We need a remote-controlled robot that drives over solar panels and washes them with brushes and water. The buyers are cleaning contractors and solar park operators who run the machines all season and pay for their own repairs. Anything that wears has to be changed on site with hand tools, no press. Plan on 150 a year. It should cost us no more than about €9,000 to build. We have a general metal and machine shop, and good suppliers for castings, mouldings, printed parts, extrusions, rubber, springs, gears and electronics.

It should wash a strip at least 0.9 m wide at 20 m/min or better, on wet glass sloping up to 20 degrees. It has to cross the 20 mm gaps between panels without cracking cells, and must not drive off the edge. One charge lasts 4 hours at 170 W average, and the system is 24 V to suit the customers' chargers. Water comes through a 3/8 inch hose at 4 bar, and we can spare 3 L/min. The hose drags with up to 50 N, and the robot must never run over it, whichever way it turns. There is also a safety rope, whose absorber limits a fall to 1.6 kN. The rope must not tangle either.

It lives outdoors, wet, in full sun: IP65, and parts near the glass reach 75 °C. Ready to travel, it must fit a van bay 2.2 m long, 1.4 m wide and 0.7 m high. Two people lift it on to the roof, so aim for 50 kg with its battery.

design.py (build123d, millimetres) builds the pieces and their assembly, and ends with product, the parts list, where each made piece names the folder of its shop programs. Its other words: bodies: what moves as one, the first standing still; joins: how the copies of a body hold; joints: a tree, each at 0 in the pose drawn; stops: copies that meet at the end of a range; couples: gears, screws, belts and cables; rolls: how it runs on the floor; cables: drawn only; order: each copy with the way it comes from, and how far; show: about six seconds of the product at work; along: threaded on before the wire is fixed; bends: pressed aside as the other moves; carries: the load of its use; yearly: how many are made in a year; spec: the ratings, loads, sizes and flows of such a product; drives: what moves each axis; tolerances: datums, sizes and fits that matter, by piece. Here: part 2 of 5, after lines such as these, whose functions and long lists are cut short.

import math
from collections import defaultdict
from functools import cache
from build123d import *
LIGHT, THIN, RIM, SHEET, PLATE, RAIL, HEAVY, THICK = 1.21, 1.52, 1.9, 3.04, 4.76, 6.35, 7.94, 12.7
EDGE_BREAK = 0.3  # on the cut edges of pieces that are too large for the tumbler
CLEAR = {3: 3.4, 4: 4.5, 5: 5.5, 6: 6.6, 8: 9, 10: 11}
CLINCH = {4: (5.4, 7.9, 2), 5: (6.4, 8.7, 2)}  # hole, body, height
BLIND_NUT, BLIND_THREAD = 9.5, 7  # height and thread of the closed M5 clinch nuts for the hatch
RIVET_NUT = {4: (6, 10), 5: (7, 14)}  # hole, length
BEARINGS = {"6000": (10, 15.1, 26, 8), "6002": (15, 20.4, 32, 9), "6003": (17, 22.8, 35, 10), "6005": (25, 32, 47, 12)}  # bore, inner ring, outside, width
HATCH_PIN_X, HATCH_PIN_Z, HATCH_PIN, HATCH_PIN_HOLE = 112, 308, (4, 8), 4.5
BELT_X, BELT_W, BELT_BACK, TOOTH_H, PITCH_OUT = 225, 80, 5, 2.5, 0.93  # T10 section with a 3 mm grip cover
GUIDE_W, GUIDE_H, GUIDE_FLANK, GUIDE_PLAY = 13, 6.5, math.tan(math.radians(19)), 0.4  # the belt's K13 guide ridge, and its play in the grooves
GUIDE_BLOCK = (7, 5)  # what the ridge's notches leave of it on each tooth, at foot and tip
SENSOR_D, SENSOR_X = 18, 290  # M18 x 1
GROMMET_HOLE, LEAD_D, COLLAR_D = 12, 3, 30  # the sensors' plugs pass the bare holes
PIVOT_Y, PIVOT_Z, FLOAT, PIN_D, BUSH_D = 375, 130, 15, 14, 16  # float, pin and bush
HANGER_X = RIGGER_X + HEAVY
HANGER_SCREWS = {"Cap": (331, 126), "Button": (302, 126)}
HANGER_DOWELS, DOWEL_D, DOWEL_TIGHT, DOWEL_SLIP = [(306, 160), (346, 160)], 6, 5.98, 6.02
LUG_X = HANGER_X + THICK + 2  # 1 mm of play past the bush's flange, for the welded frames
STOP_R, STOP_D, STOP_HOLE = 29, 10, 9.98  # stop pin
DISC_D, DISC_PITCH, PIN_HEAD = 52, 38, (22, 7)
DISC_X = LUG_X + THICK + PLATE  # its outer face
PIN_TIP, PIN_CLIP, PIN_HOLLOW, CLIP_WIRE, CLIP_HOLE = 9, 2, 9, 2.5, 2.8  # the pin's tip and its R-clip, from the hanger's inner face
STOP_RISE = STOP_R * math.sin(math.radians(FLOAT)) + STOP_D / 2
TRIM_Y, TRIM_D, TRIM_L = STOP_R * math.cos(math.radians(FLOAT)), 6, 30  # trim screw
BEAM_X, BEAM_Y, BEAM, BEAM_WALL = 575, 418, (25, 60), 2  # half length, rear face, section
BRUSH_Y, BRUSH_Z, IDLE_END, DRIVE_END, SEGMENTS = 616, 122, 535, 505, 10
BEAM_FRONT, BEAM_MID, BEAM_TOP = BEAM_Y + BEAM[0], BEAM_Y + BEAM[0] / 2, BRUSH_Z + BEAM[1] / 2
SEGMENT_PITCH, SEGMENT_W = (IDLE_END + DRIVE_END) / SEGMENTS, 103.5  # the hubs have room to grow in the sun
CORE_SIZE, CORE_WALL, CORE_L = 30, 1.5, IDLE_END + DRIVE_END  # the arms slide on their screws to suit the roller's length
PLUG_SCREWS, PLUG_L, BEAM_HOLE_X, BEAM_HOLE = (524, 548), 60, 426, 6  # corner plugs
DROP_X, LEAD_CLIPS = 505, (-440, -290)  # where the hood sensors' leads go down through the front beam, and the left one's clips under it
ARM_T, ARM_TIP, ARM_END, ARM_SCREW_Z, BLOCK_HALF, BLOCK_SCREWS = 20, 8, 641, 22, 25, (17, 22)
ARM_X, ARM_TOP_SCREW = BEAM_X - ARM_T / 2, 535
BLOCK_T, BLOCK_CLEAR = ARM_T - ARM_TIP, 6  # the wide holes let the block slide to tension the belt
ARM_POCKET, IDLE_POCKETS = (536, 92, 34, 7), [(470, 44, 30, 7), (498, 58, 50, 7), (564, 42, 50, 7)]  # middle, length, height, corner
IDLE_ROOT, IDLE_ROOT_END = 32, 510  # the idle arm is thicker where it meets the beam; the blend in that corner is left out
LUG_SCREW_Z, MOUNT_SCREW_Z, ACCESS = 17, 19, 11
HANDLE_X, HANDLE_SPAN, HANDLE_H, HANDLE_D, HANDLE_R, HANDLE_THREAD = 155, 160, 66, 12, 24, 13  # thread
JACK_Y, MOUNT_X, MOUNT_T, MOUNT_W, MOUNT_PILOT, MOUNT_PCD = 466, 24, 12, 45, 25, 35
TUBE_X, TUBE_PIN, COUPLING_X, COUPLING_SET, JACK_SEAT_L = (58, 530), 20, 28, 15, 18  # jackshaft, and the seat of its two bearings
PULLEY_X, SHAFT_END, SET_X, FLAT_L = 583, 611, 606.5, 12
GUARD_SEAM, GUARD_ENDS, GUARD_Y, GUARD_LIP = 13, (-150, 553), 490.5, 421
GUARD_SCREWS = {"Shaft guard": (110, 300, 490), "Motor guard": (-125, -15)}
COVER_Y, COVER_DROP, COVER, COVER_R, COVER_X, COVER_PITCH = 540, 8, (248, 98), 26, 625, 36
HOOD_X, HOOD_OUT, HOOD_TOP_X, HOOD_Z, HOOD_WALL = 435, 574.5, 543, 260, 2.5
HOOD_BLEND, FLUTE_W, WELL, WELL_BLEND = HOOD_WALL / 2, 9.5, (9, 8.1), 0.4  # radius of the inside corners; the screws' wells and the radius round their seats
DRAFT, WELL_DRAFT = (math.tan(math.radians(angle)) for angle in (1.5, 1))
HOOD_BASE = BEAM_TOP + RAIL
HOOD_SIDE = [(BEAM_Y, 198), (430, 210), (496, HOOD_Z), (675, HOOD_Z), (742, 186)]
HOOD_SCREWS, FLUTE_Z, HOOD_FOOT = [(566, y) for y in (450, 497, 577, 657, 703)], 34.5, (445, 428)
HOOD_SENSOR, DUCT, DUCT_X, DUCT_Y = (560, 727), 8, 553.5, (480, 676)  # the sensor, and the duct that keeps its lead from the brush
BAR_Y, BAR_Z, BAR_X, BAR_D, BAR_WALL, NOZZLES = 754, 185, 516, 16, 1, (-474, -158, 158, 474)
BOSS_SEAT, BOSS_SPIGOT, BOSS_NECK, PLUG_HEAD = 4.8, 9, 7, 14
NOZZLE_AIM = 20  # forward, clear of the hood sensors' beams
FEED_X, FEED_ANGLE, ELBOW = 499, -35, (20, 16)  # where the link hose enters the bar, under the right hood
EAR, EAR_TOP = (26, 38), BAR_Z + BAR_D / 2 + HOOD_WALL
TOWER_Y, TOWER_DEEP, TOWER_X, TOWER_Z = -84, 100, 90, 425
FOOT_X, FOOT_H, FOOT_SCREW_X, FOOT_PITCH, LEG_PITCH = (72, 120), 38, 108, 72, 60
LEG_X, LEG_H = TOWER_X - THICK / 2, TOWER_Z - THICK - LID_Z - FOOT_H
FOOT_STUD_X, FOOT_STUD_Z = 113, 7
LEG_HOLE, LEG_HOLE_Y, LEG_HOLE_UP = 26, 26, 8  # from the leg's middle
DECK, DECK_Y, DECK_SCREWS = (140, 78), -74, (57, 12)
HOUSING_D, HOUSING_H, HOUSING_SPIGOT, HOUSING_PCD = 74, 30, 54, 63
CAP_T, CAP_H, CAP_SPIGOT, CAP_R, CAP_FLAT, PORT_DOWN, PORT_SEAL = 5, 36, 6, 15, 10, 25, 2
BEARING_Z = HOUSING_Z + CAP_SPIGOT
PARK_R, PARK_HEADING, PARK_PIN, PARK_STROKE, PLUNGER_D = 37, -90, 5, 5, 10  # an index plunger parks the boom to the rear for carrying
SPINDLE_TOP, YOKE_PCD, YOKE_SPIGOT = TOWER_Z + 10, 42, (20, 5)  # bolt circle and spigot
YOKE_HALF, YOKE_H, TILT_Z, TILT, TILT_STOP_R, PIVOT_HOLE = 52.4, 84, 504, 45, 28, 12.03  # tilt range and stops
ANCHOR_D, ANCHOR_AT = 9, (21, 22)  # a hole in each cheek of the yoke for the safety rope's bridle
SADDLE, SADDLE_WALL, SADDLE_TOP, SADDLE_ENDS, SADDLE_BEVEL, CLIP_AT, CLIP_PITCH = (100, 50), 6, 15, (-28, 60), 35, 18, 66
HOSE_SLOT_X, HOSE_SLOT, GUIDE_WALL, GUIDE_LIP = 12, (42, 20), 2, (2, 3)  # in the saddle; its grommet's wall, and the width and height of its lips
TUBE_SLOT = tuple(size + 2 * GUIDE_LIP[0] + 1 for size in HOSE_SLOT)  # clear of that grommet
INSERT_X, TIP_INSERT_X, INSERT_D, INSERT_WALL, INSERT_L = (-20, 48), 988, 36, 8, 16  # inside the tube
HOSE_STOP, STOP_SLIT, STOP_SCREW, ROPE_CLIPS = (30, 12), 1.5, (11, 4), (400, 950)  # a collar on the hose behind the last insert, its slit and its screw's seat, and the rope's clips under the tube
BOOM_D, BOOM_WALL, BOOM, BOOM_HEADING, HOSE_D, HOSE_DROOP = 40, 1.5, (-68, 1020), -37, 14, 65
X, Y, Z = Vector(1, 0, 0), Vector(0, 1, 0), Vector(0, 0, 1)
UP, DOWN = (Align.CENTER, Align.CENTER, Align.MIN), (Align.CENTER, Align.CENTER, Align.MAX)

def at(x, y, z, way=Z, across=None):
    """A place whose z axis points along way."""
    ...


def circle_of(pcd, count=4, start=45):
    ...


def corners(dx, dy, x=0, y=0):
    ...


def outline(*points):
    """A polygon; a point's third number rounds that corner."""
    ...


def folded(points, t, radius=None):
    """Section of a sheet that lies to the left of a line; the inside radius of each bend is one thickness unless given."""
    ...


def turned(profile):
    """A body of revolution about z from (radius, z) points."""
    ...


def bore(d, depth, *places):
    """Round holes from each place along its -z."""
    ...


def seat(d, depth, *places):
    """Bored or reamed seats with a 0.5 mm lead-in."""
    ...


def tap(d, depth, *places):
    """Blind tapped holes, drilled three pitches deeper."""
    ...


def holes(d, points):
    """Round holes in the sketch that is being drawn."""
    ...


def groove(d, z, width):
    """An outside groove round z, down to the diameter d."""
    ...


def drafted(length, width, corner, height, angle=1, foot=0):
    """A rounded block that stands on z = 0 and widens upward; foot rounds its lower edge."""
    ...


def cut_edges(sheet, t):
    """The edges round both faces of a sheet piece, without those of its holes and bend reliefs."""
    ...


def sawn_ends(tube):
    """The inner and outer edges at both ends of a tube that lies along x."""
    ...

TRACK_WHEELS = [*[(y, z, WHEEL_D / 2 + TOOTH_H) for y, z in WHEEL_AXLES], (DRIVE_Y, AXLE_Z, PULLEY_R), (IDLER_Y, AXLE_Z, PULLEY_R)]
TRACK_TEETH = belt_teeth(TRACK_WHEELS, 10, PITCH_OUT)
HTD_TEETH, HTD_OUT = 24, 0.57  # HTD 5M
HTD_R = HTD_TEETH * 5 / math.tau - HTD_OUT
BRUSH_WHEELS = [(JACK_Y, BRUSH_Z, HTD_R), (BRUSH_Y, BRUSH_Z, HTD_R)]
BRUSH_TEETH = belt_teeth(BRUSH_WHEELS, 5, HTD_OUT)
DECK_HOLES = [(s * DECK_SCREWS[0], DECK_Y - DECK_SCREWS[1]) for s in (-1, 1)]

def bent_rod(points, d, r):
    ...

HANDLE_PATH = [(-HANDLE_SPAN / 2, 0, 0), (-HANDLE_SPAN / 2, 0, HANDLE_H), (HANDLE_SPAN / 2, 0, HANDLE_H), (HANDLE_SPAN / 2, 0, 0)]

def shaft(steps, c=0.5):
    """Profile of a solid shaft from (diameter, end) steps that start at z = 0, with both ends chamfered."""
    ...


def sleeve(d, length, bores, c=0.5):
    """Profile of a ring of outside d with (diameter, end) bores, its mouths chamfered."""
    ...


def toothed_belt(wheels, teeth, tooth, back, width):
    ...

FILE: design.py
def make_track_belt():
    """The ridge along its middle runs in the grooves of rollers and pulleys, and takes the side load on a slope and in a turn.
    It is notched down to the land between all teeth, so that it doesn't stiffen the belt."""
    (foot, tip), across = GUIDE_BLOCK, [(-up, s * (GUIDE_W / 2 - up * GUIDE_FLANK)) for s, up in ((-1, -0.5), (1, -0.5), (1, GUIDE_H), (-1, GUIDE_H))]
    with BuildPart() as block:
        extrude(outline((0.5, -foot / 2), (0.5, foot / 2), (-GUIDE_H, tip / 2), (-GUIDE_H, -tip / 2)), GUIDE_W, both=True)
        extrude(Plane.XZ * outline(*across), foot, both=True, mode=Mode.INTERSECT)
    with BuildPart() as belt:
        add(toothed_belt(TRACK_WHEELS, TRACK_TEETH, outline((0.5, -2.83), (0.5, 2.83), (-TOOTH_H, 1.75), (-TOOTH_H, -1.75)), BELT_BACK, BELT_W))
        with Locations(*[Location(place, angle) for place, angle, _ in TRACK_TEETH]):
            add(block.part)
    return belt.part


def make_hanger():
    """Drawn about the arm's pivot; the two horns limit the float."""
    with BuildPart() as hanger:
        with BuildSketch():
            add(outline((-87, -26, 22), (35, -26, 2), (35, -STOP_RISE - 1.5), (21, -STOP_RISE - 1.5, 2), (21, STOP_RISE, 2), (33, STOP_RISE), (33, 21, 2), (8, 21, 3), (8, 36, 2), (-22, 46, 40), (-87, 46, 30)))
            holes(CLEAR[6], [(y - PIVOT_Y, z - PIVOT_Z) for y, z in HANGER_SCREWS.values()])
            holes(DOWEL_SLIP, [(y - PIVOT_Y, z - PIVOT_Z) for y, z in HANGER_DOWELS])
        extrude(amount=THICK)
        seat(BUSH_D, THICK, at(0, 0, THICK), at(0, 0, 0, -Z))
        bore(TRIM_D, 26 - STOP_RISE - 1.5, at(TRIM_Y, -26, THICK / 2, -Y))
    return hanger.part


# ================================================================ brush module
LUG_REACH, LUG_DROP = BEAM_Y - PIVOT_Y, BRUSH_Z - PIVOT_Z


def make_pivot_lug():
    with BuildPart() as lug:
        with BuildSketch():
            add(outline((-27, -27, 24), (10, -27), (22, -38), (LUG_REACH, -38), (LUG_REACH, 33, 2), (21, 33, 2), (21, 27), (-27, 27, 24)))
            holes(STOP_HOLE, [(STOP_R, 0)])
            holes(5, [(0, s * DISC_PITCH / 2) for s in (-1, 1)])
        extrude(amount=THICK)
        seat(PIN_D, THICK, at(0, 0, THICK), at(0, 0, 0, -Z))
        tap(6, 13, *[at(LUG_REACH, LUG_DROP + dz, THICK / 2, X) for dz in (-LUG_SCREW_Z, LUG_SCREW_Z + 5)])
    return lug.part


def make_pivot_disc():
    """Stays screwed to the lug, and lengthens the pin's seat."""
    with BuildPart() as disc:
        with BuildSketch():
            Circle(DISC_D / 2)
            holes(CLEAR[5], [(0, s * DISC_PITCH / 2) for s in (-1, 1)])
        extrude(amount=PLATE)
        seat(PIN_D, PLATE, at(0, 0, PLATE), at(0, 0, 0, -Z))
    return disc.part


PIN_GRIP, PIN_R = PIN_HEAD[1] + DISC_X - HANGER_X, (PIN_D - 0.04) / 2
PIN_L = PIN_GRIP + PIN_TIP
PIVOT_PIN = [(0, 0), (PIN_HEAD[0] / 2 - 2, 0), (PIN_HEAD[0] / 2, 2), (PIN_HEAD[0] / 2, PIN_HEAD[1]), (PIN_R, PIN_HEAD[1]), (PIN_R, PIN_L - 3), (PIN_R - 1.2, PIN_L), (0, PIN_L)]
PIN_HOLLOW_L = 31


def make_pivot_pin():
    """With the R-clips off, a module's two pins push out by hand, and the module lifts away by its handle."""
    with BuildPart() as pin:
        add(turned(PIVOT_PIN))
        bore(PIN_HOLLOW, PIN_HOLLOW_L, at(0, 0, PIN_L))
        bore(CLIP_HOLE, PIN_D, at(0, PIN_D / 2, PIN_GRIP + PIN_CLIP, Y))
    return pin.part


LUG_SCREWS = [(s * (LUG_X + THICK / 2), dz) for s in (-1, 1) for dz in (-LUG_SCREW_Z, LUG_SCREW_Z + 5)]
MOUNT_SCREWS = [(MOUNT_X + MOUNT_T / 2, s * MOUNT_SCREW_Z) for s in (-1, 1)]
BEAM_GROMMETS = [at(x, 0, z, Z * math.copysign(1, z)) for x, z in corners(2 * DROP_X, BEAM[1])]
HANDLE_FEET = [HANDLE_X + s * HANDLE_SPAN / 2 for s in (-1, 1)]


def make_brush_beam():
    """Drawn about its middle, with the drive end toward +x."""
    y, z, wall = BEAM[0] / 2, BEAM[1] / 2, BEAM_WALL
    with BuildPart() as beam:
        with BuildSketch(Plane.YZ):
            Rectangle(*BEAM)
            Rectangle(BEAM[0] - 2 * wall, BEAM[1] - 2 * wall, mode=Mode.SUBTRACT)
        extrude(amount=BEAM_X, both=True)
        chamfer(sawn_ends(beam), EDGE_BREAK)
        bore(CLEAR[5], wall, *[at(s * x, 0, z) for s in (-1, 1) for x in PLUG_SCREWS])
        bore(BEAM_HOLE, wall, *[at(s * BEAM_HOLE_X, 0, z) for s in (-1, 1)])
        bore(CLEAR[6], BEAM[0], *[at(x, y, dz, Y) for x, dz in corners(2 * ARM_X, 2 * ARM_SCREW_Z)])
        bore(CLEAR[6], wall, *[at(x, -y, dz, -Y) for x, dz in LUG_SCREWS], *[at(x, 0, z) for x in HANDLE_FEET])
        bore(CLEAR[5], wall, *[at(x, y, dz, Y) for x, dz in MOUNT_SCREWS])
        bore(ACCESS, wall, *[at(x, y, dz, Y) for x, dz in LUG_SCREWS], *[at(x, -y, dz, -Y) for x, dz in MOUNT_SCREWS], *[at(x, 0, -z, -Z) for x in HANDLE_FEET])
        bore(RIVET_NUT[4][0], wall, *[at(x, 0, -z, -Z) for row in GUARD_SCREWS.values() for x in row])
    return beam.part


def make_front_brush_beam():
    """The same beam, with ways and clip seats for the hood sensors' leads."""
    with BuildPart() as beam:
        add(make_brush_beam())
        bore(GROMMET_HOLE, BEAM_WALL, *BEAM_GROMMETS)
        bore(RIVET_NUT[4][0], BEAM_WALL, *[at(x, 0, -BEAM[1] / 2, -Z) for x in LEAD_CLIPS])
    return beam.part


PLUG_T, PLUG_Z = BEAM[0] - 2 * BEAM_WALL - 0.2, BEAM[1] / 2 - BEAM_WALL
PLUG_OUTLINE = [(0, PLUG_Z), (-PLUG_L, PLUG_Z), (-PLUG_L, PLUG_Z - 18), (-ARM_T, PLUG_Z - 18, 7), (-ARM_T, 0.3 - PLUG_Z), (0, 0.3 - PLUG_Z)]


def make_corner_plug():
    with BuildPart() as plug:
        extrude(outline(*PLUG_OUTLINE), PLUG_T / 2, both=True)
        bore(CLEAR[6], PLUG_T, *[at(-ARM_T / 2, s * ARM_SCREW_Z, PLUG_T / 2) for s in (-1, 1)])
        tap(5, 12, *[at(x - BEAM_X, PLUG_Z, 0, Y) for x in PLUG_SCREWS])
    return plug.part


ARM_OUTLINE = [(BEAM_FRONT - BRUSH_Y, -BEAM[1] / 2), (ARM_END - BRUSH_Y, -BEAM[1] / 2, 8), (ARM_END - BRUSH_Y, BEAM[1] / 2, 8), (BEAM_FRONT - BRUSH_Y, BEAM[1] / 2)]
BLOCK_HOLES, REBATE = corners(2 * BLOCK_SCREWS[0], 2 * BLOCK_SCREWS[1]), -BLOCK_HALF - 0.5
COVER_SCREWS = [COVER_Y + k * COVER_PITCH for k in (-1, 0, 1)]
LIP_D, RELIEF_D, RELIEF_DEPTH, IDLE_FLOOR, DRIVE_FLOOR = 28, 27, 0.3, 4, 10
ARM_SLOT, ARM_DISH = 16, (28, 0.5)  # the slot, through which the roller drops out


def end_arm(root, floor, pockets):
    """Drawn about the brush axis, lying on its outer face."""
    with BuildPart() as arm:
        extrude(outline(*ARM_OUTLINE), root)
        with Locations((IDLE_ROOT_END - BRUSH_Y, 0, ARM_T), (REBATE, 0, ARM_TIP)):
            Box(200, 70, root, align=(Align.MIN, Align.CENTER, Align.MIN), mode=Mode.SUBTRACT)
        with BuildSketch(Plane.XY.offset(floor)):
            for y, *size in pockets:
                with Locations((y - BRUSH_Y, 0)):
                    RectangleRounded(*size)
        extrude(amount=root, mode=Mode.SUBTRACT)
        bore(BLOCK_CLEAR, ARM_TIP, *[at(u, v, ARM_TIP) for u, v in BLOCK_HOLES])
        tap(6, 17, *[at(BEAM_FRONT - BRUSH_Y, s * ARM_SCREW_Z, ARM_T / 2, -X) for s in (-1, 1)])
        tap(5, 7, *[at(ARM_TOP_SCREW - BRUSH_Y, s * BEAM[1] / 2, ARM_T / 2, Y * s) for s in (-1, 1)])
    return arm.part


def make_idle_arm():
    with BuildPart() as arm:
        add(end_arm(IDLE_ROOT, IDLE_FLOOR, IDLE_POCKETS))
        bore(RELIEF_D, RELIEF_DEPTH, at(0, 0, ARM_TIP))
        bore(*ARM_DISH, at(0, 0, 0, -Z))
    return arm.part


def make_drive_arm():
    with BuildPart() as arm:
        add(end_arm(ARM_T, DRIVE_FLOOR, [ARM_POCKET]))
        bore(LIP_D, ARM_T, at(0, 0, ARM_TIP), at(JACK_Y - BRUSH_Y, 0, ARM_T))
        Box(ARM_SLOT, BEAM[1], ARM_TIP, align=(Align.CENTER, Align.MIN, Align.MIN), mode=Mode.SUBTRACT)
        seat(32, JACK_SEAT_L, at(JACK_Y - BRUSH_Y, 0, 0, -Z))
        bore(4, DRIVE_FLOOR, *[at(y - BRUSH_Y, COVER_DROP, DRIVE_FLOOR) for y in COVER_SCREWS])
    return arm.part


BLOCK_OUTLINE = [(-BLOCK_HALF, -BEAM[1] / 2, 8), (BLOCK_HALF, -BEAM[1] / 2, 8), (BLOCK_HALF, BEAM[1] / 2, 8), (-BLOCK_HALF, BEAM[1] / 2, 8)]


def make_bearing_block():
    with BuildPart() as block:
        extrude(outline(*BLOCK_OUTLINE), BLOCK_T)
        bore(LIP_D, BLOCK_T, at(0, 0, BLOCK_T))
        seat(32, 9, at(0, 0, BLOCK_T))
        bore(5, BLOCK_T, *[at(u, v, BLOCK_T) for u, v in BLOCK_HOLES])
    return block.part


MOUNT_SEAT = MOUNT_PILOT + 0.05
MOUNT_OUTLINE = [(BEAM_FRONT - JACK_Y, -29), (BEAM_FRONT - JACK_Y + MOUNT_W, -29, 3), (BEAM_FRONT - JACK_Y + MOUNT_W, BEAM[1] / 2 - LIGHT, 3), (BEAM_FRONT - JACK_Y, BEAM[1] / 2 - LIGHT)]


def make_motor_mount():
    with BuildPart() as mount:
        extrude(outline(*MOUNT_OUTLINE), MOUNT_T)
        seat(MOUNT_SEAT, MOUNT_T, at(0, 0, 0, -Z))
        bore(CLEAR[4], MOUNT_T, *[at(u, v, MOUNT_T) for u, v in circle_of(MOUNT_PCD)])
        tap(5, 11, *[at(BEAM_FRONT - JACK_Y, dz, MOUNT_T / 2, -X) for _, dz in MOUNT_SCREWS])
        tap(4, 10, at(0, BEAM[1] / 2 - LIGHT, MOUNT_T / 2, Y))
    return mount.part


def journal(shoulder, end, length=9):
    """A shaft's end from its 20 mm shoulder: a tight seat of that length for 6002 bearings, then a slip fit for the pulley."""
    tight, slip = 15.01 / 2, 14.98 / 2
    rest = [(tight, shoulder + length), (slip, shoulder + length + 1), (slip, end - 0.5)] if end > shoulder + length + 1 else [(tight, end - 0.5)]
    return [(10, shoulder), (tight, shoulder), *rest, (7, end), (0, end)]


TUBE_D, TUBE_WALL, TUBE_PLUG, CROSS_PIN = 20, 2, 40, 3.98  # its plugs have 0.1 a side for the epoxy; reamed tight for a 4 mm pin
COUPLING_BORE, COUPLING_RELIEF, COUPLING_KEYWAY = (8.03, 23), 12, (3, 5.4)  # for the gearbox's 8 mm shaft and its 3 mm DIN 6885 key
COUPLING_L = TUBE_X[0] - COUPLING_X + TUBE_PLUG
COUPLING = [(COUPLING_RELIEF / 2, COUPLING_L), (COUPLING_RELIEF / 2, COUPLING_BORE[1]), (COUPLING_BORE[0] / 2, COUPLING_BORE[1]), (COUPLING_BORE[0] / 2, 0.5), (4.5, 0),
            *shaft([(TUBE_D, COUPLING_L - TUBE_PLUG), (15.8, COUPLING_L)])[1:-1]]
PULLEY_SHAFT_X = TUBE_X[1] - TUBE_PLUG
PULLEY_SHAFT = [(0, 0), (7.4, 0), (7.9, 0.5), (7.9, TUBE_PLUG), (TUBE_D / 2, TUBE_PLUG), *journal(BEAM_X - JACK_SEAT_L - PULLEY_SHAFT_X, SHAFT_END - PULLEY_SHAFT_X, JACK_SEAT_L)]
PULLEY_SPACER = sleeve(20, PULLEY_X - BEAM_X, [(15.2, PULLEY_X - BEAM_X)], 0.3)
LONG_SPACER = sleeve(20, PULLEY_X - BEAM_X + ARM_TIP, [(15.2, PULLEY_X - BEAM_X + ARM_TIP)], 0.3)
FLAT_AT = 6


def make_motor_coupling():
    with BuildPart() as coupling:
        add(turned(COUPLING))
        Box(COUPLING_KEYWAY[1], COUPLING_KEYWAY[0], COUPLING_BORE[1], align=(Align.MIN, Align.CENTER, Align.MIN), mode=Mode.SUBTRACT)
        bore(4, 8, at(TUBE_D / 2, 0, COUPLING_SET, X))
        bore(CROSS_PIN, TUBE_D, at(TUBE_D / 2, 0, TUBE_X[0] - COUPLING_X + TUBE_PIN, X))
    return coupling.part


def make_jackshaft():
    """Coupling and pulley shaft are bonded and pinned into it, so that the three turn as one rigid shaft."""
    length = TUBE_X[1] - TUBE_X[0]
    with BuildPart() as tube:
        Cylinder(TUBE_D / 2, length, align=UP)
        bore(TUBE_D - 2 * TUBE_WALL, length, at(0, 0, length))
        bore(CROSS_PIN, TUBE_D, *[at(TUBE_D / 2, 0, z, X) for z in (TUBE_PIN, length - TUBE_PIN)])
    return tube.part


def flat(end):
    """The flat at a shaft's end on which the pulley's set screw bears."""
    with Locations((FLAT_AT, 0, end)):
        Box(5, 20, FLAT_L, align=(Align.MIN, Align.CENTER, Align.MAX), mode=Mode.SUBTRACT)


def make_pulley_shaft():
    with BuildPart() as piece:
        add(turned(PULLEY_SHAFT))
        bore(CROSS_PIN, TUBE_D, at(TUBE_D / 2, 0, TUBE_PLUG - TUBE_PIN, X))
        flat(SHAFT_END - PULLEY_SHAFT_X)
    return piece.part


def make_short_spacer():
    with BuildPart() as spacer:
        add(turned(PULLEY_SPACER))
    return spacer.part


def make_long_spacer():
    with BuildPart() as spacer:
        add(turned(LONG_SPACER))
    return spacer.part


STUB_PLUG, STUB_SQUARE, STUB_ROUND, STUB_PIN = 40, CORE_SIZE - 2 * CORE_WALL - 0.3, 33, 20  # 0.15 a side for the epoxy
STUB_HOLLOW, STUB_SHOULDER = (18, 29), BEAM_X - ARM_TIP - 9
IDLE_RIM, COLLAR_GAP, COLLAR_WELL = 5, 0.5, (10.5, 6.5)  # the collar's register on the idle stub, its gap to the core, and the well for its screw
IDLE_STUB_X, DRIVE_STUB_X = (end - STUB_PLUG for end in (IDLE_END, DRIVE_END))
STUB_CONE = [(25, 0), (25, 3), (10, 13)]
STUB_END = [(0, STUB_HOLLOW[1]), (STUB_HOLLOW[0] / 2, STUB_HOLLOW[1]), (STUB_HOLLOW[0] / 2, 0), (STUB_ROUND / 2 - 1, 0), (STUB_ROUND / 2, 1)]
BRUSH_STUB = [*STUB_END, (STUB_ROUND / 2, STUB_PLUG), *[(r, STUB_PLUG + z) for r, z in STUB_CONE], *journal(STUB_SHOULDER - DRIVE_STUB_X, SHAFT_END - DRIVE_STUB_X)]
IDLE_STUB_L, REGISTER_R = STUB_PLUG + IDLE_RIM, (CORE_SIZE - 0.03) / 2
IDLE_STUB = [*STUB_END, (STUB_ROUND / 2, STUB_PLUG - 1), (REGISTER_R, STUB_PLUG - 1), (REGISTER_R, IDLE_STUB_L - 0.5), (REGISTER_R - 0.5, IDLE_STUB_L), (0, IDLE_STUB_L)]
COLLAR_X, RECESS = IDLE_END + COLLAR_GAP, IDLE_RIM - COLLAR_GAP
COLLAR_L = BEAM_X - ARM_TIP - COLLAR_X
BRUSH_COLLAR = [(CORE_SIZE / 2 + 0.5, 0), *STUB_CONE, *journal(STUB_SHOULDER - COLLAR_X, COLLAR_L)[:-1], (COLLAR_WELL[0] / 2, COLLAR_L), (COLLAR_WELL[0] / 2, COLLAR_L - COLLAR_WELL[1]),
                (CLEAR[6] / 2, COLLAR_L - COLLAR_WELL[1]), (CLEAR[6] / 2, RECESS), (CORE_SIZE / 2, RECESS), (CORE_SIZE / 2, 0.5)]


def brush_stub(profile):
    """Its square plug is bonded and pinned into the core, so that the three turn as one rigid shaft."""
    with BuildPart() as stub:
        add(turned(profile))
        with BuildSketch():
            Circle(20)
            Rectangle(STUB_SQUARE, STUB_SQUARE, mode=Mode.SUBTRACT)
        extrude(amount=STUB_PLUG, mode=Mode.SUBTRACT)
        bore(CROSS_PIN, STUB_SQUARE, at(STUB_SQUARE / 2, 0, STUB_PLUG - STUB_PIN, X))
    return stub.part


def make_brush_collar():
    """Keeps the segments on the core, and is the idle journal. One screw frees it, with its bearing and block left on; then they slide off over the stub."""
    with BuildPart() as collar:
        add(turned(BRUSH_COLLAR))
    return collar.part


def make_idle_brush_stub():
    with BuildPart() as stub:
        add(brush_stub(IDLE_STUB))
        bore(6, IDLE_STUB_L, at(0, 0, IDLE_STUB_L))
    return stub.part


def make_driven_brush_stub():
    with BuildPart() as stub:
        add(brush_stub(BRUSH_STUB))
        flat(SHAFT_END - DRIVE_STUB_X)
    return stub.part


def make_brush_core():
    with BuildPart() as core:
        with BuildSketch():
            Rectangle(CORE_SIZE, CORE_SIZE)
            Rectangle(CORE_SIZE - 2 * CORE_WALL, CORE_SIZE - 2 * CORE_WALL, mode=Mode.SUBTRACT)
        extrude(amount=CORE_L)
        bore(CROSS_PIN, CORE_SIZE, *[at(CORE_SIZE / 2, 0, z, X) for z in (STUB_PIN, CORE_L - STUB_PIN)])
    return core.part


def make_brush_segment():
    """Rows of tufts on a hub."""
    rows, tufts, thick = 9, 60, 8
    star = outline(*[p for pair in zip(circle_of(2 * BRUSH_Z, tufts, 0), circle_of(130, tufts, 180 / tufts)) for p in pair])
    with BuildPart() as segment:
        Cylinder(45, SEGMENT_W, align=UP)
        for k in range(rows):
            extrude(Location((0, 0, (k + 0.5) * SEGMENT_W / rows - thick / 2), k * 2.3) * star, thick)
        Box(CORE_SIZE + 0.3, CORE_SIZE + 0.3, SEGMENT_W, align=UP, mode=Mode.SUBTRACT)
    return segment.part


def guard(start, end, screws):
    """Drawn about the beam's axis; its lower leg lies under the beam."""
    front, z = GUARD_Y - BEAM_MID, BEAM[1] / 2
    with BuildPart() as channel:
        extrude(Plane.YZ.offset(start) * folded([(GUARD_LIP - BEAM_MID, -z - LIGHT), (front, -z - LIGHT), (front, z), (BEAM[0] / 2 + 1, z)], LIGHT), end - start)
        bore(4.8, LIGHT, *[at(x, 0, -z) for x in screws])
    return channel.part


def make_shaft_guard(deburred=True):
    with BuildPart() as channel:
        add(guard(GUARD_SEAM + 0.5, GUARD_ENDS[1], GUARD_SCREWS["Shaft guard"]))
        bore(CLEAR[4], LIGHT, at(MOUNT_X + MOUNT_T / 2, JACK_Y - BEAM_MID, BEAM[1] / 2))
        with BuildSketch(Plane.XY.offset(-BEAM[1] / 2)):  # a notch for the right hood sensor's lead
            with Locations((DROP_X, -BEAM[0] / 2)):
                SlotCenterToCenter(BEAM[0], GROMMET_HOLE + 4, rotation=90)
        extrude(amount=-LIGHT, mode=Mode.SUBTRACT)
        if deburred:
            chamfer(cut_edges(channel, LIGHT), EDGE_BREAK)
    return channel.part


def make_motor_guard(deburred=True):
    with BuildPart() as channel:
        add(guard(GUARD_ENDS[0], GUARD_SEAM - 0.5, GUARD_SCREWS["Motor guard"]))
        if deburred:
            chamfer(cut_edges(channel, LIGHT), EDGE_BREAK)
    return channel.part


def make_bow_handle():
    with BuildPart() as handle:
        add(bent_rod(HANDLE_PATH, HANDLE_D, HANDLE_R))
        tap(6, HANDLE_THREAD, *[at(s * HANDLE_SPAN / 2, 0, 0, -Z) for s in (-1, 1)])
    return handle.part


def make_cover_plate(deburred=True):
    with BuildPart() as plate:
        with BuildSketch():
            RectangleRounded(*COVER, COVER_R)
            holes(LIP_D, [(y - COVER_Y, COVER_DROP) for y in (JACK_Y, BRUSH_Y)])
            holes(BLOCK_CLEAR, [(BRUSH_Y - COVER_Y + u, COVER_DROP + v) for u, v in BLOCK_HOLES])
            holes(CLEAR[4], [(y - COVER_Y, 0) for y in COVER_SCREWS])
        extrude(amount=THIN)
        if deburred:
            chamfer(cut_edges(plate, THIN), EDGE_BREAK)
    return plate.part


COVER_H, COVER_WALL = COVER_X - BEAM_X - THIN, 2.5
COVER_WELL_R, COVER_MOUTH_R = 3.8, 6
COVER_FUNNEL = (30, 36)  # the middle well passes inside the belt, and widens to its mouth only between these heights


def cover_body(wall):
    """The cover's skin, or with a wall the room inside it, round three wells for the screws."""
    with BuildPart() as body:
        with BuildSketch():
            RectangleRounded(COVER[0] - 2 * wall, COVER[1] - 2 * wall, COVER_R - wall)
        extrude(amount=COVER_H - wall, taper=1.5)
        fillet(body.edges().group_by(Axis.Z)[-1], 4 - wall)
        well, mouth = COVER_WELL_R + 0.8 * wall, COVER_MOUTH_R + 0.8 * wall
        with Locations(*[(y - COVER_Y, 0, COVER_WALL - wall) for y in COVER_SCREWS]):
            Cone(well, well + 0.5, COVER_H, align=UP, mode=Mode.SUBTRACT)
        low, high = COVER_FUNNEL
        add(turned([(0, low), (well, low), (mouth - (COVER_H - high) * WELL_DRAFT, high), (mouth, COVER_H), (0, COVER_H)]), mode=Mode.SUBTRACT)
        fillet([wire.edge() for wire in body.faces().sort_by(Axis.Z)[-1].inner_wires()], 0.8)
    return body.part


def make_belt_cover():
    with BuildPart() as cover:
        add(cover_body(0))
        add(cover_body(COVER_WALL), mode=Mode.SUBTRACT)
        bore(CLEAR[4], COVER_WALL, *[at(y - COVER_Y, 0, COVER_WALL) for y in COVER_SCREWS])
    return cover.part


def make_brush_belt():
    return toothed_belt(BRUSH_WHEELS, BRUSH_TEETH, outline((0.4, -1.45), (0.4, 1.45), (-1.2, 1.25), (-1.95, 0.55), (-1.95, -0.55), (-1.2, -1.25)), 1.7, 15)


def make_brush_pulley():
    with BuildPart() as pulley:
        with BuildSketch():
            Circle(HTD_R)
            with PolarLocations(HTD_R, HTD_TEETH):
                add(outline((0.4, -1.75), (0.4, 1.75), (-1.3, 1.45), (-2.15, 0.7), (-2.15, -0.7), (-1.3, -1.45)), mode=Mode.SUBTRACT)
        extrude(amount=19)
        with Locations((0, 0, 0), (0, 0, 18)):
            Cylinder(22, 1, align=UP)
        Cylinder(14, SHAFT_END - PULLEY_X, align=UP)
        bore(15, 40, at(0, 0, 0, -Z))
        bore(5, 8, at(14, 0, SET_X - PULLEY_X, X))
    return pulley.part

# ================================================================ hoods, drawn in place on the front module, and spray bar
def make_hood_plate(deburred=True):
    edge, front = DUCT_X - DUCT / 2 - 0.5, HOOD_SIDE[-1][0]
    with BuildPart() as plate:
        with BuildSketch():
            add(outline((HOOD_X, BEAM_Y, 3), (HOOD_OUT, BEAM_Y, 3), (HOOD_OUT, front, 3), (edge - 5, front, 3), (edge - 5, 708, 5), (edge, 698, 10), (edge, BEAM_FRONT, 8), (HOOD_X, BEAM_FRONT, 3)))
            holes(GROMMET_HOLE + 4, [(DROP_X, BEAM_MID)])
            holes(CLEAR[5], [(x, BEAM_MID) for x in PLUG_SCREWS] + [(ARM_X, ARM_TOP_SCREW)])
            holes(4, HOOD_SCREWS + [HOOD_FOOT])
            holes(SENSOR_D, [HOOD_SENSOR])
        extrude(amount=RAIL)
        if deburred:
            chamfer(cut_edges(plate, RAIL), EDGE_BREAK)
    return plate.part


def above_rim(edges):
    return [edge for edge in edges if edge.bounding_box().max.Z > HOOD_BASE + 1]


def hood_body(wall):
    """The hood's skin, or with a wall the room inside it; the ear in front holds the spray bar."""
    low, rise, (front, brow) = HOOD_BASE - 20, lambda z: (z - HOOD_BASE) * DRAFT, HOOD_SIDE[-1]
    side = outline((BEAM_Y + rise(low), low), (BEAM_Y + rise(HOOD_SIDE[0][1]), HOOD_SIDE[0][1]), *HOOD_SIDE[1:-1], (front - rise(brow), brow), (front - rise(low), low))
    across = outline((HOOD_X + rise(low), low), (HOOD_OUT - rise(low), low), (HOOD_OUT - rise(brow), brow), (HOOD_TOP_X - 4, HOOD_Z + 10), (HOOD_X + rise(HOOD_Z + 10), HOOD_Z + 10))
    if wall:
        side, across = (Face(s.wire().offset_2d(-wall, Kind.INTERSECTION)) for s in (side, across))
    with BuildPart() as body:
        extrude(Plane.YZ * side, 600, dir=X)
        extrude(Plane.XZ * across, 800, dir=Y, mode=Mode.INTERSECT)
        fillet(above_rim(body.edges()), wall or 4)
        with Locations(at(BAR_X + PLUG_HEAD / 2, BAR_Y - 6, EAR_TOP - wall, -Z)):
            add(drafted(EAR[0] - 2 * wall, EAR[1] - 2 * wall, 4 - wall, EAR_TOP - low, 1.5, HOOD_BLEND + HOOD_WALL - wall))
        if not wall:
            fillet(above_rim(body.edges(Select.NEW)), HOOD_BLEND)
        split(bisect_by=Plane.XY.offset(HOOD_BASE - 4 * wall))
    return body.part


def hood_pockets(wall):
    """The corner pocket down to its screw, and the finger recess; with a wall, the bosses round them."""
    corner = drafted(11 + 3 * wall, 11 + 3 * wall, 2 + wall, 80, foot=0 if wall else HOOD_BLEND)
    recess = drafted(50 + 2 * wall, 28 + 2 * wall, 4 + wall, 40, foot=HOOD_BLEND + wall)
    return [Pos(HOOD_FOOT[0] - wall / 2, HOOD_FOOT[1] - wall / 2, HOOD_BASE + HOOD_WALL - wall) * corner, Pos(520, BEAM_Y + 6, HOOD_BASE + FLUTE_Z - wall) * recess]


def hood_flute():
    """A flute with the well down to its screw, drawn about that screw's foot."""
    with BuildPart() as flute:
        with Locations((6, 0, FLUTE_Z)):
            add(drafted(50, FLUTE_W, FLUTE_W / 2 - 0.5, 80, foot=HOOD_BLEND))
        with Locations((0, 0, HOOD_WALL)):
            add(drafted(*WELL, WELL[1] / 2 - 0.5, FLUTE_Z, foot=WELL_BLEND))
    return flute.part


def flute_boss():
    """The wall behind a flute, which steps in under the flute's floor."""
    floor, back = FLUTE_Z - HOOD_WALL, -WELL[0] / 2 - HOOD_WALL
    lean = floor * WELL_DRAFT
    width = FLUTE_W + 2 * (HOOD_WALL - lean)
    with BuildPart() as boss:
        with Locations((6, 0, 0)):
            add(drafted(50 + 2 * (HOOD_WALL - lean), width, width / 2 - 0.5, floor + 80))
        extrude(Plane.XZ * outline((-40, 0), (back, 0), (back - lean, floor, HOOD_BLEND), (-40, floor)), width, both=True, mode=Mode.SUBTRACT)
        fillet([edge for edge in boss.edges(Select.NEW) if edge.center().Z > 1], HOOD_BLEND + HOOD_WALL)
    return boss.part


def at_flutes(shape):
    return [Pos(x, y, HOOD_BASE) * shape for x, y in HOOD_SCREWS]


def hood_windows():
    """The notch in the rear foot, two holes in the roof, and the screw holes."""
    with BuildPart() as windows:
        with Locations((474, BEAM_Y, HOOD_BASE + 12)):
            add(drafted(20, 24, 5, 60, 3))
        for x, y, z, d in [(494, 585, HOOD_Z - 5, 11), (494, 476, HOOD_Z - 27, 10), (BAR_X + PLUG_HEAD / 2, BAR_Y, EAR_TOP - 4, CLEAR[5]), *[(x, y, HOOD_BASE, CLEAR[4]) for x, y in HOOD_SCREWS + [HOOD_FOOT]]]:
            with Locations((x, y, z)):
                Cone(d / 2, d / 2 + 1, 24 if d > 6 else 20, align=UP)
    return windows.part


def hood_arches():
    """Ways for the brush and the spray bar, both open downward."""
    gate = lambda y, half, top: outline((y - half - 2, HOOD_BASE - 5), (y + half + 2, HOOD_BASE - 5), (y + half, top, half - 0.5), (y - half, top, half - 0.5))
    with BuildPart() as arches:
        with BuildSketch(Plane.YZ.offset(HOOD_X - 50)):
            with Locations((BRUSH_Y, BRUSH_Z)):
                Circle(BRUSH_Z + 6)
        extrude(amount=60)
        extrude(Plane.YZ.offset(HOOD_X - 50) * gate(BAR_Y, BAR_D / 2 + 0.3, EAR_TOP - HOOD_WALL), BAR_X - HOOD_X + 50, dir=X)
    return arches.part


@cache
def hood_room():
    """Each boss is blended into the walls that it stands on."""
    with BuildPart() as room:
        add(hood_body(HOOD_WALL))
        for boss in (*at_flutes(flute_boss()), *hood_pockets(HOOD_WALL)):
            add(boss, mode=Mode.SUBTRACT)
            fillet(above_rim(room.edges(Select.NEW)), HOOD_BLEND)
        add(hood_arches())
    return room.part


@cache
def make_right_hood():
    with BuildPart() as hood:
        add(hood_body(0))
        for hollow in (hood_room(), *at_flutes(hood_flute()), *hood_pockets(0), hood_windows()):
            add(hollow, mode=Mode.SUBTRACT)
    return hood.part


def make_left_hood():
    with BuildPart() as hood:
        add(mirror(make_right_hood(), Plane.YZ, mode=Mode.PRIVATE))
    return hood.part


NOZZLE_SEATS = [Location((x, 0, 0), X, NOZZLE_AIM) * at(0, 0, 0, -Z) for x in NOZZLES]
FEED_SEAT = at(FEED_X, 0, 0, -Z)


def make_spray_bar():
    with BuildPart() as bar:
        with BuildSketch(Plane.YZ):
            Circle(BAR_D / 2)
            Circle(BAR_D / 2 - BAR_WALL, mode=Mode.SUBTRACT)
        extrude(amount=BAR_X, both=True)
        bore(BOSS_SPIGOT, BAR_D / 2, at(0, 0, BAR_D / 2), *[place * Pos(0, 0, BAR_D / 2) for place in (*NOZZLE_SEATS, FEED_SEAT)])
    return bar.part


BAR_PLUG = shaft([(BAR_D, PLUG_HEAD), (BAR_D - 2 * BAR_WALL - 0.2, PLUG_HEAD + 12)])
BOSS_L, BOSS_THREAD, BOSS_CORE = 20, (10, 7.5), 9  # M10 x 1 nozzle seat
NOZZLE_BOSS = [(2.5, 0), (4.4, 0), (4.4, BOSS_NECK), (7, BOSS_NECK), (7, BOSS_L), (2.5, BOSS_L)]
INLET_L, INLET_THREAD, INLET_CORE, INLET_FLOOR = 43, (8, 13), 7, 16  # M8 x 1 for the check valve
CHECK_L, CHECK_NOSE = 12.5, 6.8  # the check valve, whose nose tightens on that floor
INLET = [(3, 0), (4.4, 0), (4.4, BOSS_NECK), (6, BOSS_NECK), (6, INLET_L - 2), (5, INLET_L), (3, INLET_L)]


def make_bar_plug():
    with BuildPart() as plug:
        add(turned(BAR_PLUG))
        bore(5, BAR_D, at(0, BAR_D / 2, PLUG_HEAD / 2, Y))
    return plug.part


def make_nozzle_boss():
    """Tapped M10 x 1 for a nozzle or the feed elbow."""
    with BuildPart() as boss:
        add(turned(NOZZLE_BOSS))
        bore(*BOSS_THREAD, at(0, 0, BOSS_L))
        bore(BOSS_CORE, BOSS_THREAD[1] + 3, at(0, 0, BOSS_L))
    return boss.part


def make_inlet_stub():
    """Takes a 12 mm push-on coupling, to feed the bar without the boom; a check valve shuts it otherwise."""
    with BuildPart() as stub:
        add(turned(INLET))
        bore(*INLET_THREAD, at(0, 0, INLET_L))
        bore(INLET_CORE, INLET_FLOOR, at(0, 0, INLET_L))
    return stub.part


# ================================================================ bridge, swivel and boom
FOOT_W, FOOT_MID, FOOT_ROOF = FOOT_X[1] - FOOT_X[0], sum(FOOT_X) / 2, 6
FOOT_POCKETS = [(LEG_X + 2 - FOOT_MID, 0, 22, TOWER_DEEP - 8, 7), (0, 0, FOOT_W - 8, 54, 7)]


def make_bridge_foot():
    with BuildPart() as foot:
        Box(FOOT_W, TOWER_DEEP, FOOT_H, align=UP)
        with BuildSketch():
            for x, y, *size in FOOT_POCKETS:
                with Locations((x, y)):
                    RectangleRounded(*size)
        extrude(amount=FOOT_H - FOOT_ROOF, mode=Mode.SUBTRACT)
        bore(CLEAR[5], FOOT_H, *[at(x - FOOT_MID, s * pitch / 2, FOOT_H) for x, pitch in ((FOOT_SCREW_X, FOOT_PITCH), (LEG_X, LEG_PITCH)) for s in (-1, 1)])
        tap(4, 7, *[at(FOOT_STUD_X - FOOT_MID, s * TOWER_DEEP / 2, FOOT_STUD_Z, Y * s) for s in (-1, 1)])
    return foot.part


def make_bridge_leg():
    with BuildPart() as leg:
        with BuildSketch():
            Rectangle(TOWER_DEEP, LEG_H)
            holes(LEG_HOLE, [(s * LEG_HOLE_Y, LEG_HOLE_UP) for s in (-1, 1)])
        extrude(amount=THICK / 2, both=True)
        for d, s in ((5, -1), (6, 1)):
            tap(d, 14, *[at(k * LEG_PITCH / 2, s * LEG_H / 2, 0, Y * s) for k in (-1, 1)])
    return leg.part


def make_bridge_top():
    with BuildPart() as top:
        with BuildSketch():
            Rectangle(2 * TOWER_X, TOWER_DEEP)
            holes(HOUSING_SPIGOT + 0.3, [(0, 0)])
            holes(5, circle_of(HOUSING_PCD))
            holes(CLEAR[6], corners(2 * LEG_X, LEG_PITCH))
            holes(PARK_PIN + 0.3, circle_of(2 * PARK_R, 1, PARK_HEADING + 90))
        extrude(amount=THICK)
    return top.part


def make_bridge_deck():
    with BuildPart() as deck:
        with BuildSketch():
            RectangleRounded(*DECK, 3)
            holes(CLEAR[4], [(x, y - DECK_Y) for x, y in DECK_HOLES])
        extrude(amount=PLATE)
    return deck.part


HOUSING_L, HOUSING_BORE = HOUSING_H + THICK, 42  # with seats for two 6005 bearings
HOUSING = sleeve(HOUSING_D, HOUSING_L, [(46.99, 12 + CAP_SPIGOT), (HOUSING_BORE, HOUSING_L - 12), (46.99, HOUSING_L)])[:-2] + [(HOUSING_SPIGOT / 2 - 0.5, HOUSING_L), (HOUSING_SPIGOT / 2, HOUSING_L - 0.5), (HOUSING_SPIGOT / 2, HOUSING_H), (HOUSING_D / 2, HOUSING_H), (HOUSING_D / 2, 0)]
NOSE_D, NOSE_L, WATERWAY = 11.6, 20, 6  # only the O-ring on the nose touches the union cap
RING_GROOVE, CLIP_GROOVE = (9.6, 5, 2), (23.9, NOSE_L - 1.5, 1.5)  # diameter, start, width: O-ring 9 x 1.5, DIN 471 circlip
SPINDLE_Z = BEARING_Z - NOSE_L
SPINDLE_FACE = SPINDLE_TOP - SPINDLE_Z
SPINDLE_L = SPINDLE_FACE + YOKE_SPIGOT[1]
SPINDLE = [(WATERWAY / 2, 0), (5.2, 0), (NOSE_D / 2, 2), (NOSE_D / 2, NOSE_L - 4.5), (12, NOSE_L - 4.5), (12.5, NOSE_L - 4), (12.5, TOWER_Z - SPINDLE_Z), (15.5, TOWER_Z - SPINDLE_Z), (15.5, SPINDLE_FACE - 8), (27, SPINDLE_FACE - 8),
           (27, SPINDLE_FACE - 0.5), (26.5, SPINDLE_FACE), (YOKE_SPIGOT[0] / 2, SPINDLE_FACE), (YOKE_SPIGOT[0] / 2, SPINDLE_L - 0.5), (YOKE_SPIGOT[0] / 2 - 0.5, SPINDLE_L), (WATERWAY / 2, SPINDLE_L)]
CAP_TOP, CAP_BORE, CAP_FLOOR, CAP_PILOT, CAP_RECESS, WEEP_R = CAP_H + CAP_SPIGOT, 12, 20, 46.96, 41, 18
CAP_FLAT_L, CAP_WAY, CAP_PORT, CAP_THREAD = 23, 10, 13.5, 9.5  # the port's face, and the depths of the waterway, the port and its thread
UNION_CAP = [(0, 0), (CAP_R, 0), (CAP_R, CAP_H - CAP_T), (HOUSING_D / 2, CAP_H - CAP_T), (HOUSING_D / 2, CAP_H), (CAP_PILOT / 2, CAP_H), (CAP_PILOT / 2, CAP_TOP - 0.5), (CAP_PILOT / 2 - 0.5, CAP_TOP),
             (CAP_RECESS / 2 + 0.3, CAP_TOP), (CAP_RECESS / 2, CAP_TOP - 0.3), (CAP_RECESS / 2, CAP_H), (CAP_BORE / 2 + 0.8, CAP_H), (CAP_BORE / 2, CAP_H - 2), (CAP_BORE / 2, CAP_FLOOR), (0, CAP_FLOOR)]
PORT, PORT_CORE, PORT_PITCH, PORT_DEPTH = 13.16, 11.8, 1.337, 11  # G1/4


def make_swivel_housing():
    with BuildPart() as housing:
        add(turned(HOUSING))
        bore(CLEAR[5], HOUSING_H, *[at(u, v, HOUSING_H) for u, v in circle_of(HOUSING_PCD)])
    return housing.part


def make_spindle():
    with BuildPart() as spindle:
        add(turned(SPINDLE))
        groove(*RING_GROOVE)
        groove(*CLIP_GROOVE)
        bore(PORT, PORT_DEPTH, at(0, 0, SPINDLE_L))
        bore(PORT_CORE, PORT_DEPTH + 3, at(0, 0, SPINDLE_L))
        bore(5, 8, *[at(u, v, SPINDLE_FACE) for u, v in circle_of(YOKE_PCD)])
    return spindle.part


def make_union_cap():
    """Its spigot centres it in the lower bearing's seat, and two weep holes drain what passes the O-ring. The valve seals on the flat."""
    mouth = at(CAP_FLAT, 0, CAP_H - PORT_DOWN, X)
    with BuildPart() as cap:
        add(turned(UNION_CAP))
        with Locations((CAP_FLAT, 0, 0)):
            Box(CAP_R, 2 * CAP_R, CAP_FLAT_L, align=(Align.MIN, Align.CENTER, Align.MIN), mode=Mode.SUBTRACT)
        bore(CLEAR[5], CAP_T, *[at(u, v, CAP_H) for u, v in circle_of(HOUSING_PCD)])
        bore(3, CAP_T, *[at(0, s * WEEP_R, CAP_H) for s in (-1, 1)])
        bore(WATERWAY, CAP_WAY, at(0, 0, CAP_FLOOR))
        bore(PORT, CAP_THREAD, mouth)
        with Locations(mouth):
            add(turned([(0, 0), (PORT_CORE / 2, 0), (PORT_CORE / 2, -CAP_PORT), (0, -CAP_PORT - PORT_CORE / 2 * math.tan(math.radians(31)))]), mode=Mode.SUBTRACT)
    return cap.part


STOP_START = -90 - TILT / 2  # where the stop sleeves stand, seen from the tilt axis, with the boom level


def make_yoke():
    """The boom points along +x; the arc slots are its stops. The safety rope is anchored in both cheeks, and so swivels with the boom."""
    out, high = YOKE_HALF + PLATE, TILT_Z - SPINDLE_TOP
    with BuildSketch() as slot:
        with BuildLine():
            arc = CenterArc((0, high), TILT_STOP_R, STOP_START + 0.35, TILT - 0.7)
        SlotArc(arc, 12.3)
    with BuildPart() as yoke:
        extrude(Plane.YZ * folded([(-out, YOKE_H), (-out, 0), (out, 0), (out, YOKE_H)], PLATE, 7.2), 33, both=True)
        with BuildSketch(Plane.XZ):
            add(outline((-33, -1), (33, -1), (33, 30), (18, YOKE_H, 6), (-18, YOKE_H, 6), (-33, 30)))
            holes(PIVOT_HOLE, [(0, high)])
            holes(ANCHOR_D, [ANCHOR_AT])
            add(slot.sketch, mode=Mode.SUBTRACT)
        extrude(amount=60, both=True, mode=Mode.INTERSECT)
        bore(YOKE_SPIGOT[0] + 0.3, PLATE, at(0, 0, PLATE))
        bore(CLEAR[5], PLATE, *[at(u, v, PLATE) for u, v in circle_of(YOKE_PCD)])
        bore(PLUNGER_D, PLATE, at(0, PARK_R, PLATE))
    return yoke.part


STOP_PIN = (TILT_STOP_R * math.cos(math.radians(STOP_START)), TILT_STOP_R * math.sin(math.radians(STOP_START)))


def make_saddle():
    """A length of channel, drawn lying on its back; x is measured from the tilt axis."""
    (back, front), (width, height) = SADDLE_ENDS, SADDLE
    with BuildPart() as saddle:
        extrude(Plane.XZ * outline((back, 0), (front, 0), (front - height * math.tan(math.radians(SADDLE_BEVEL)), height), (back, height)), width / 2, both=True)
        with Locations((0, 0, SADDLE_WALL)):
            Box(200, width - 2 * SADDLE_WALL, height, align=UP, mode=Mode.SUBTRACT)
        bore(CLEAR[8], width, *[at(x, width / 2, SADDLE_TOP - z, Y) for x, z in ((0, 0), STOP_PIN)])
        with BuildSketch(), Locations((HOSE_SLOT_X, 0)):
            SlotOverall(*HOSE_SLOT)
        extrude(amount=SADDLE_WALL, mode=Mode.SUBTRACT)
        bore(CLEAR[6], SADDLE_WALL, *[at(CLIP_AT, s * CLIP_PITCH / 2, 0, -Z) for s in (-1, 1)], *[at(x, 0, 0, -Z) for x in INSERT_X])
    return saddle.part


SLEEVE_L, SLEEVE_BORE = 7.6, 8.3
TILT_SLEEVE = [(SLEEVE_BORE / 2, 0), (9, 0), (9, 2), (5.98, 2), (5.98, SLEEVE_L - 0.3), (5.68, SLEEVE_L), (SLEEVE_BORE / 2, SLEEVE_L)]


def make_tilt_sleeve():
    """Screwed tight to the saddle, it runs in the yoke as a pivot or a stop."""
    with BuildPart() as piece:
        add(turned(TILT_SLEEVE))
    return piece.part


def make_boom_tube():
    with BuildPart() as tube:
        with BuildSketch(Plane.YZ.offset(BOOM[0])):
            Circle(BOOM_D / 2)
            Circle(BOOM_D / 2 - BOOM_WALL, mode=Mode.SUBTRACT)
        extrude(amount=BOOM[1] - BOOM[0])
        chamfer(sawn_ends(tube), EDGE_BREAK)
        with BuildSketch(), Locations((HOSE_SLOT_X, 0)):
            SlotOverall(*TUBE_SLOT)
        extrude(amount=-BOOM_D / 2, mode=Mode.SUBTRACT)
        bore(CLEAR[6], BOOM_D / 2, *[at(x, 0, -BOOM_D / 2, -Z) for x in (*INSERT_X, TIP_INSERT_X)])
        bore(RIVET_NUT[4][0], BOOM_D / 2, *[at(x, 0, -BOOM_D / 2, -Z) for x in ROPE_CLIPS])
    return tube.part


def make_boom_insert():
    """Two back the tube's wall where it is screwed to the saddle. A third, at the tip, takes the hose's pull from its stop."""
    with BuildPart() as insert:
        Cylinder(INSERT_D / 2, INSERT_L)
        Cylinder(INSERT_D / 2 - INSERT_WALL, INSERT_L, mode=Mode.SUBTRACT)
        bore(6, INSERT_D / 2, at(INSERT_D / 2, 0, 0, X))
    return insert.part


HOSE_KNEE, HOSE_START, HOSE_HANG, HOSE_R = BOOM[1] + 90, 64, 180, 140
HOSE_WAY = Vector(math.cos(math.radians(HOSE_DROOP)), 0, -math.sin(math.radians(HOSE_DROOP)))
HOSE_END = Vector(HOSE_KNEE, 0, 0) + HOSE_WAY * HOSE_HANG
COLLAR_T, COLLAR_SQUEEZE = 10, 0.8


def make_hose_collar():
    with BuildPart() as collar:
        with BuildSketch():
            Circle((BOOM_D - 2 * BOOM_WALL + COLLAR_SQUEEZE) / 2)
            holes(HOSE_D - COLLAR_SQUEEZE, [(0, 0)])
        extrude(amount=COLLAR_T)
    return collar.part


def make_supply_hose():
    path = [(HOSE_START, 0, 0), (HOSE_KNEE, 0, 0), tuple(HOSE_END)]
    with BuildPart() as hose:
        add(bent_rod(path, HOSE_D, HOSE_R))
        add(bent_rod(path, 9.5, HOSE_R), mode=Mode.SUBTRACT)
    return hose.part


# ================================================================ standard parts
HEADS = {"ISO4762": {4: (7, 4), 5: (8.5, 5), 6: (10, 6), 8: (13, 8)}, "ISO7380": {3: (5.7, 1.65), 4: (7.6, 2.2), 5: (9.5, 2.75), 6: (10.5, 3.3), 8: (14, 4.4)}}
KEYS = {"ISO4762": {4: 3, 5: 4, 6: 5, 8: 6}, "ISO7380": {3: 2, 4: 2.5, 5: 3, 6: 4, 8: 5}}


def hexagon(flats, start, height, mode=Mode.ADD):
    with BuildSketch(mode=Mode.PRIVATE) as section:
        RegularPolygon(flats / 2, 6, major_radius=False)
    extrude(Pos(0, 0, start) * section.sketch, height, mode=mode)


def make_screw(standard, d, length):
    (across, k), r = HEADS[standard][d], d / 2
    rim = across / 2
    head = {"ISO4762": [(r, 0), (rim, 0), (rim, 0.9 * k), (0.9 * rim, k), (0, k)],
            "ISO7380": [(r, 0), (rim, 0), (rim, 0.15 * k), (0.9 * rim, 0.4 * k), (0.42 * rim, k), (0, k)]}[standard]
    with BuildPart() as screw:
        add(turned([(0, -length), (r - 0.4, -length), (r, 0.4 - length), *head]))
        hexagon(KEYS[standard][d], head[-1][1], -0.55 * k, Mode.SUBTRACT)
    return screw.part


THUMB_L = 8


def make_thumb_screw():
    """A collar under the lip keeps it in the hatch cover; that is left out"""
    with BuildPart() as screw:
        add(turned([(0, -THUMB_L), (2, -THUMB_L), (2.5, 0.5 - THUMB_L), (2.5, 0), (6, 0), (6, 3), (9, 3), (9, 8.5), (8.5, 9), (0, 9)]))
    return screw.part


def make_tapping_screw(length):
    with BuildPart() as screw:
        add(turned([(0, -length), (0.4, -length), (2.1, 3.4 - length), (2.1, 0), (4, 0), (4, 2), (2.6, 3.5), (0, 3.5)]))
    return screw.part


def make_set_screw(d, length):
    with BuildPart() as screw:
        add(turned([(0, -length), (0.38 * d, -length), (d / 2, 0.12 * d - length), (d / 2, 0), (0, 0)]))
        hexagon(d / 2, 0, -d / 2, Mode.SUBTRACT)
    return screw.part


def make_rivet_nut(d):
    # Flush head at z = 0; the bulge that setting throws up behind the wall is left out
    hole, length = RIVET_NUT[d]
    with BuildPart() as nut:
        Cylinder(hole / 2, length, align=DOWN)
        bore(d, length, at(0, 0, 0))
        bore(d + 0.4, length - 1.4 * d, at(0, 0, 0))
    return nut.part


def make_nut(d, flats, height, insert=0):
    with BuildPart() as nut:
        hexagon(flats, 0, height)
        Cylinder(flats * 0.46, height + insert, align=UP)
        bore(d, height + insert, at(0, 0, 0, -Z))
    return nut.part


def make_ring(inside, outside, height, start=0):
    with BuildPart() as ring:
        add(turned([(inside / 2, start), (outside / 2, start), (outside / 2, start + height), (inside / 2, start + height)]))
    return ring.part


def make_pin(d, length):
    with BuildPart() as pin:
        add(turned(shaft([(d, length)], d / 10)))
    return pin.part


def make_hatch_pin():
    """Its ribbed head is pressed flush into the sheet, which flows into the undercut behind it."""
    with BuildPart() as pin:
        add(make_pin(*HATCH_PIN))
        Cylinder(HATCH_PIN_HOLE / 2 + 0.04, THIN, align=UP)
    return pin.part


def make_clinch_nut(d):
    hole, across, height = CLINCH[d]
    with BuildPart() as nut:
        add(turned([(d / 2, -0.9), (hole / 2, -0.9), (hole / 2, 0), (across / 2, 0), (across / 2, height), (d / 2, height)]))
    return nut.part


def make_blind_clinch_nut():
    """Closed at the back, so that no water follows a thumb screw into the box."""
    hole, across, _ = CLINCH[5]
    with BuildPart() as nut:
        add(turned([(2.5, -0.9), (hole / 2 + 0.02, -0.9), (hole / 2 + 0.02, 0), (across / 2, 0), (across / 2, BLIND_NUT), (0, BLIND_NUT), (0, BLIND_THREAD), (2.5, BLIND_THREAD)]))
    return nut.part


def make_inner_ring(size):
    d, ring, _, width = BEARINGS[size]
    return make_ring(d, ring, width)


def make_outer_ring(size):
    _, ring, outside, width = BEARINGS[size]
    return make_ring(ring + 0.2, outside, width)


def make_bush(length):
    """Flanged polymer bush; its flange stands on z = 0."""
    with BuildPart() as bush:
        add(turned([(7.02, -length), (8, -length), (8, 0), (11, 0), (11, 1), (7.02, 1)]))
    return bush.part


def make_o_ring():
    with BuildPart() as ring:
        Torus(5.4, 0.75)
    return ring.part


def make_circlip(inside, outside, thick):
    with BuildPart() as clip:
        add(make_ring(inside, outside, thick))
        Box(outside, inside / 8, thick, align=(Align.MIN, Align.CENTER, Align.MIN), mode=Mode.SUBTRACT)
    return clip.part


def make_lead_duct():
    with BuildPart() as duct:
        Box(DUCT, DUCT, DUCT_Y[1] - DUCT_Y[0], align=UP)
        Box(DUCT - 2, DUCT - 2, DUCT_Y[1] - DUCT_Y[0], align=UP, mode=Mode.SUBTRACT)
    return duct.part


def make_grommet():
    """For a wall from z = 0 down to -2. It is slit, and goes round a lead whose plug has passed the hole."""
    r = GROMMET_HOLE / 2
    with BuildPart() as grommet:
        add(turned([(LEAD_D / 2, -4), (r, -4), (r + 0.8, -2), (r, -2), (r, 0), (r + 1.5, 0), (r + 1.2, 1.5), (LEAD_D / 2, 1.5)]))
    return grommet.part


def make_tube_cap():
    with BuildPart() as cap:
        add(turned([(0, 2), (15.5, 2), (15.5, -12), (18, -12), (BOOM_D / 2 - BOOM_WALL + 0.04, -10), (BOOM_D / 2 - BOOM_WALL + 0.04, 0), (BOOM_D / 2, 0), (BOOM_D / 2, 4, 3), (0, 4)]))
    return cap.part


def make_pipe_clip():
    """Saddle clip for 40 mm tube, drawn about the tube's axis."""
    r, low = BOOM_D / 2, -BOOM_D / 2
    with BuildPart() as clip:
        with BuildSketch(Plane.YZ):
            Circle(r + 1.5)
            Rectangle(BOOM_D + 3, r, align=(Align.CENTER, Align.MAX))
            with Locations((0, low + 1)):
                Rectangle(CLIP_PITCH + 18, 2)
            Circle(r, mode=Mode.SUBTRACT)
            Rectangle(BOOM_D, 2 * r, align=(Align.CENTER, Align.MAX), mode=Mode.SUBTRACT)
        extrude(amount=12, both=True)
        bore(CLEAR[6], 2, *[at(0, s * CLIP_PITCH / 2, low + 2) for s in (-1, 1)])
    return clip.part


def make_hose_clip(d, offset):
    """P-clip, drawn about its screw; the hose runs along x."""
    r = d / 2
    with BuildPart() as clip:
        with BuildSketch(Plane.YZ):
            add(outline((-5, 0), (offset, 0), (offset, 1), (-5, 1)))
            with Locations((offset, r + 1.1)):
                Circle(r + 1)
                Circle(r, mode=Mode.SUBTRACT)
        extrude(amount=4.5, both=True)
        bore(CLEAR[4], 1, at(0, 0, 1))
    return clip.part


def make_r_clip():
    """Drawn about the pin's axis, with its straight leg along y."""
    belly = (PIN_R + CLIP_WIRE / 2) / math.cos(math.radians(30))
    waist = belly - 9 * math.tan(math.radians(30))
    with BuildPart() as clip:
        add(bent_rod([(x, y, 0) for x, y in ((0, -16), (0, 32), (13, 32), (13, 20), (waist, 9), (belly, 0), (waist, -9), (9, -16))], CLIP_WIRE, 4))
    return clip.part


ROPE_CLIP_T = 0.6
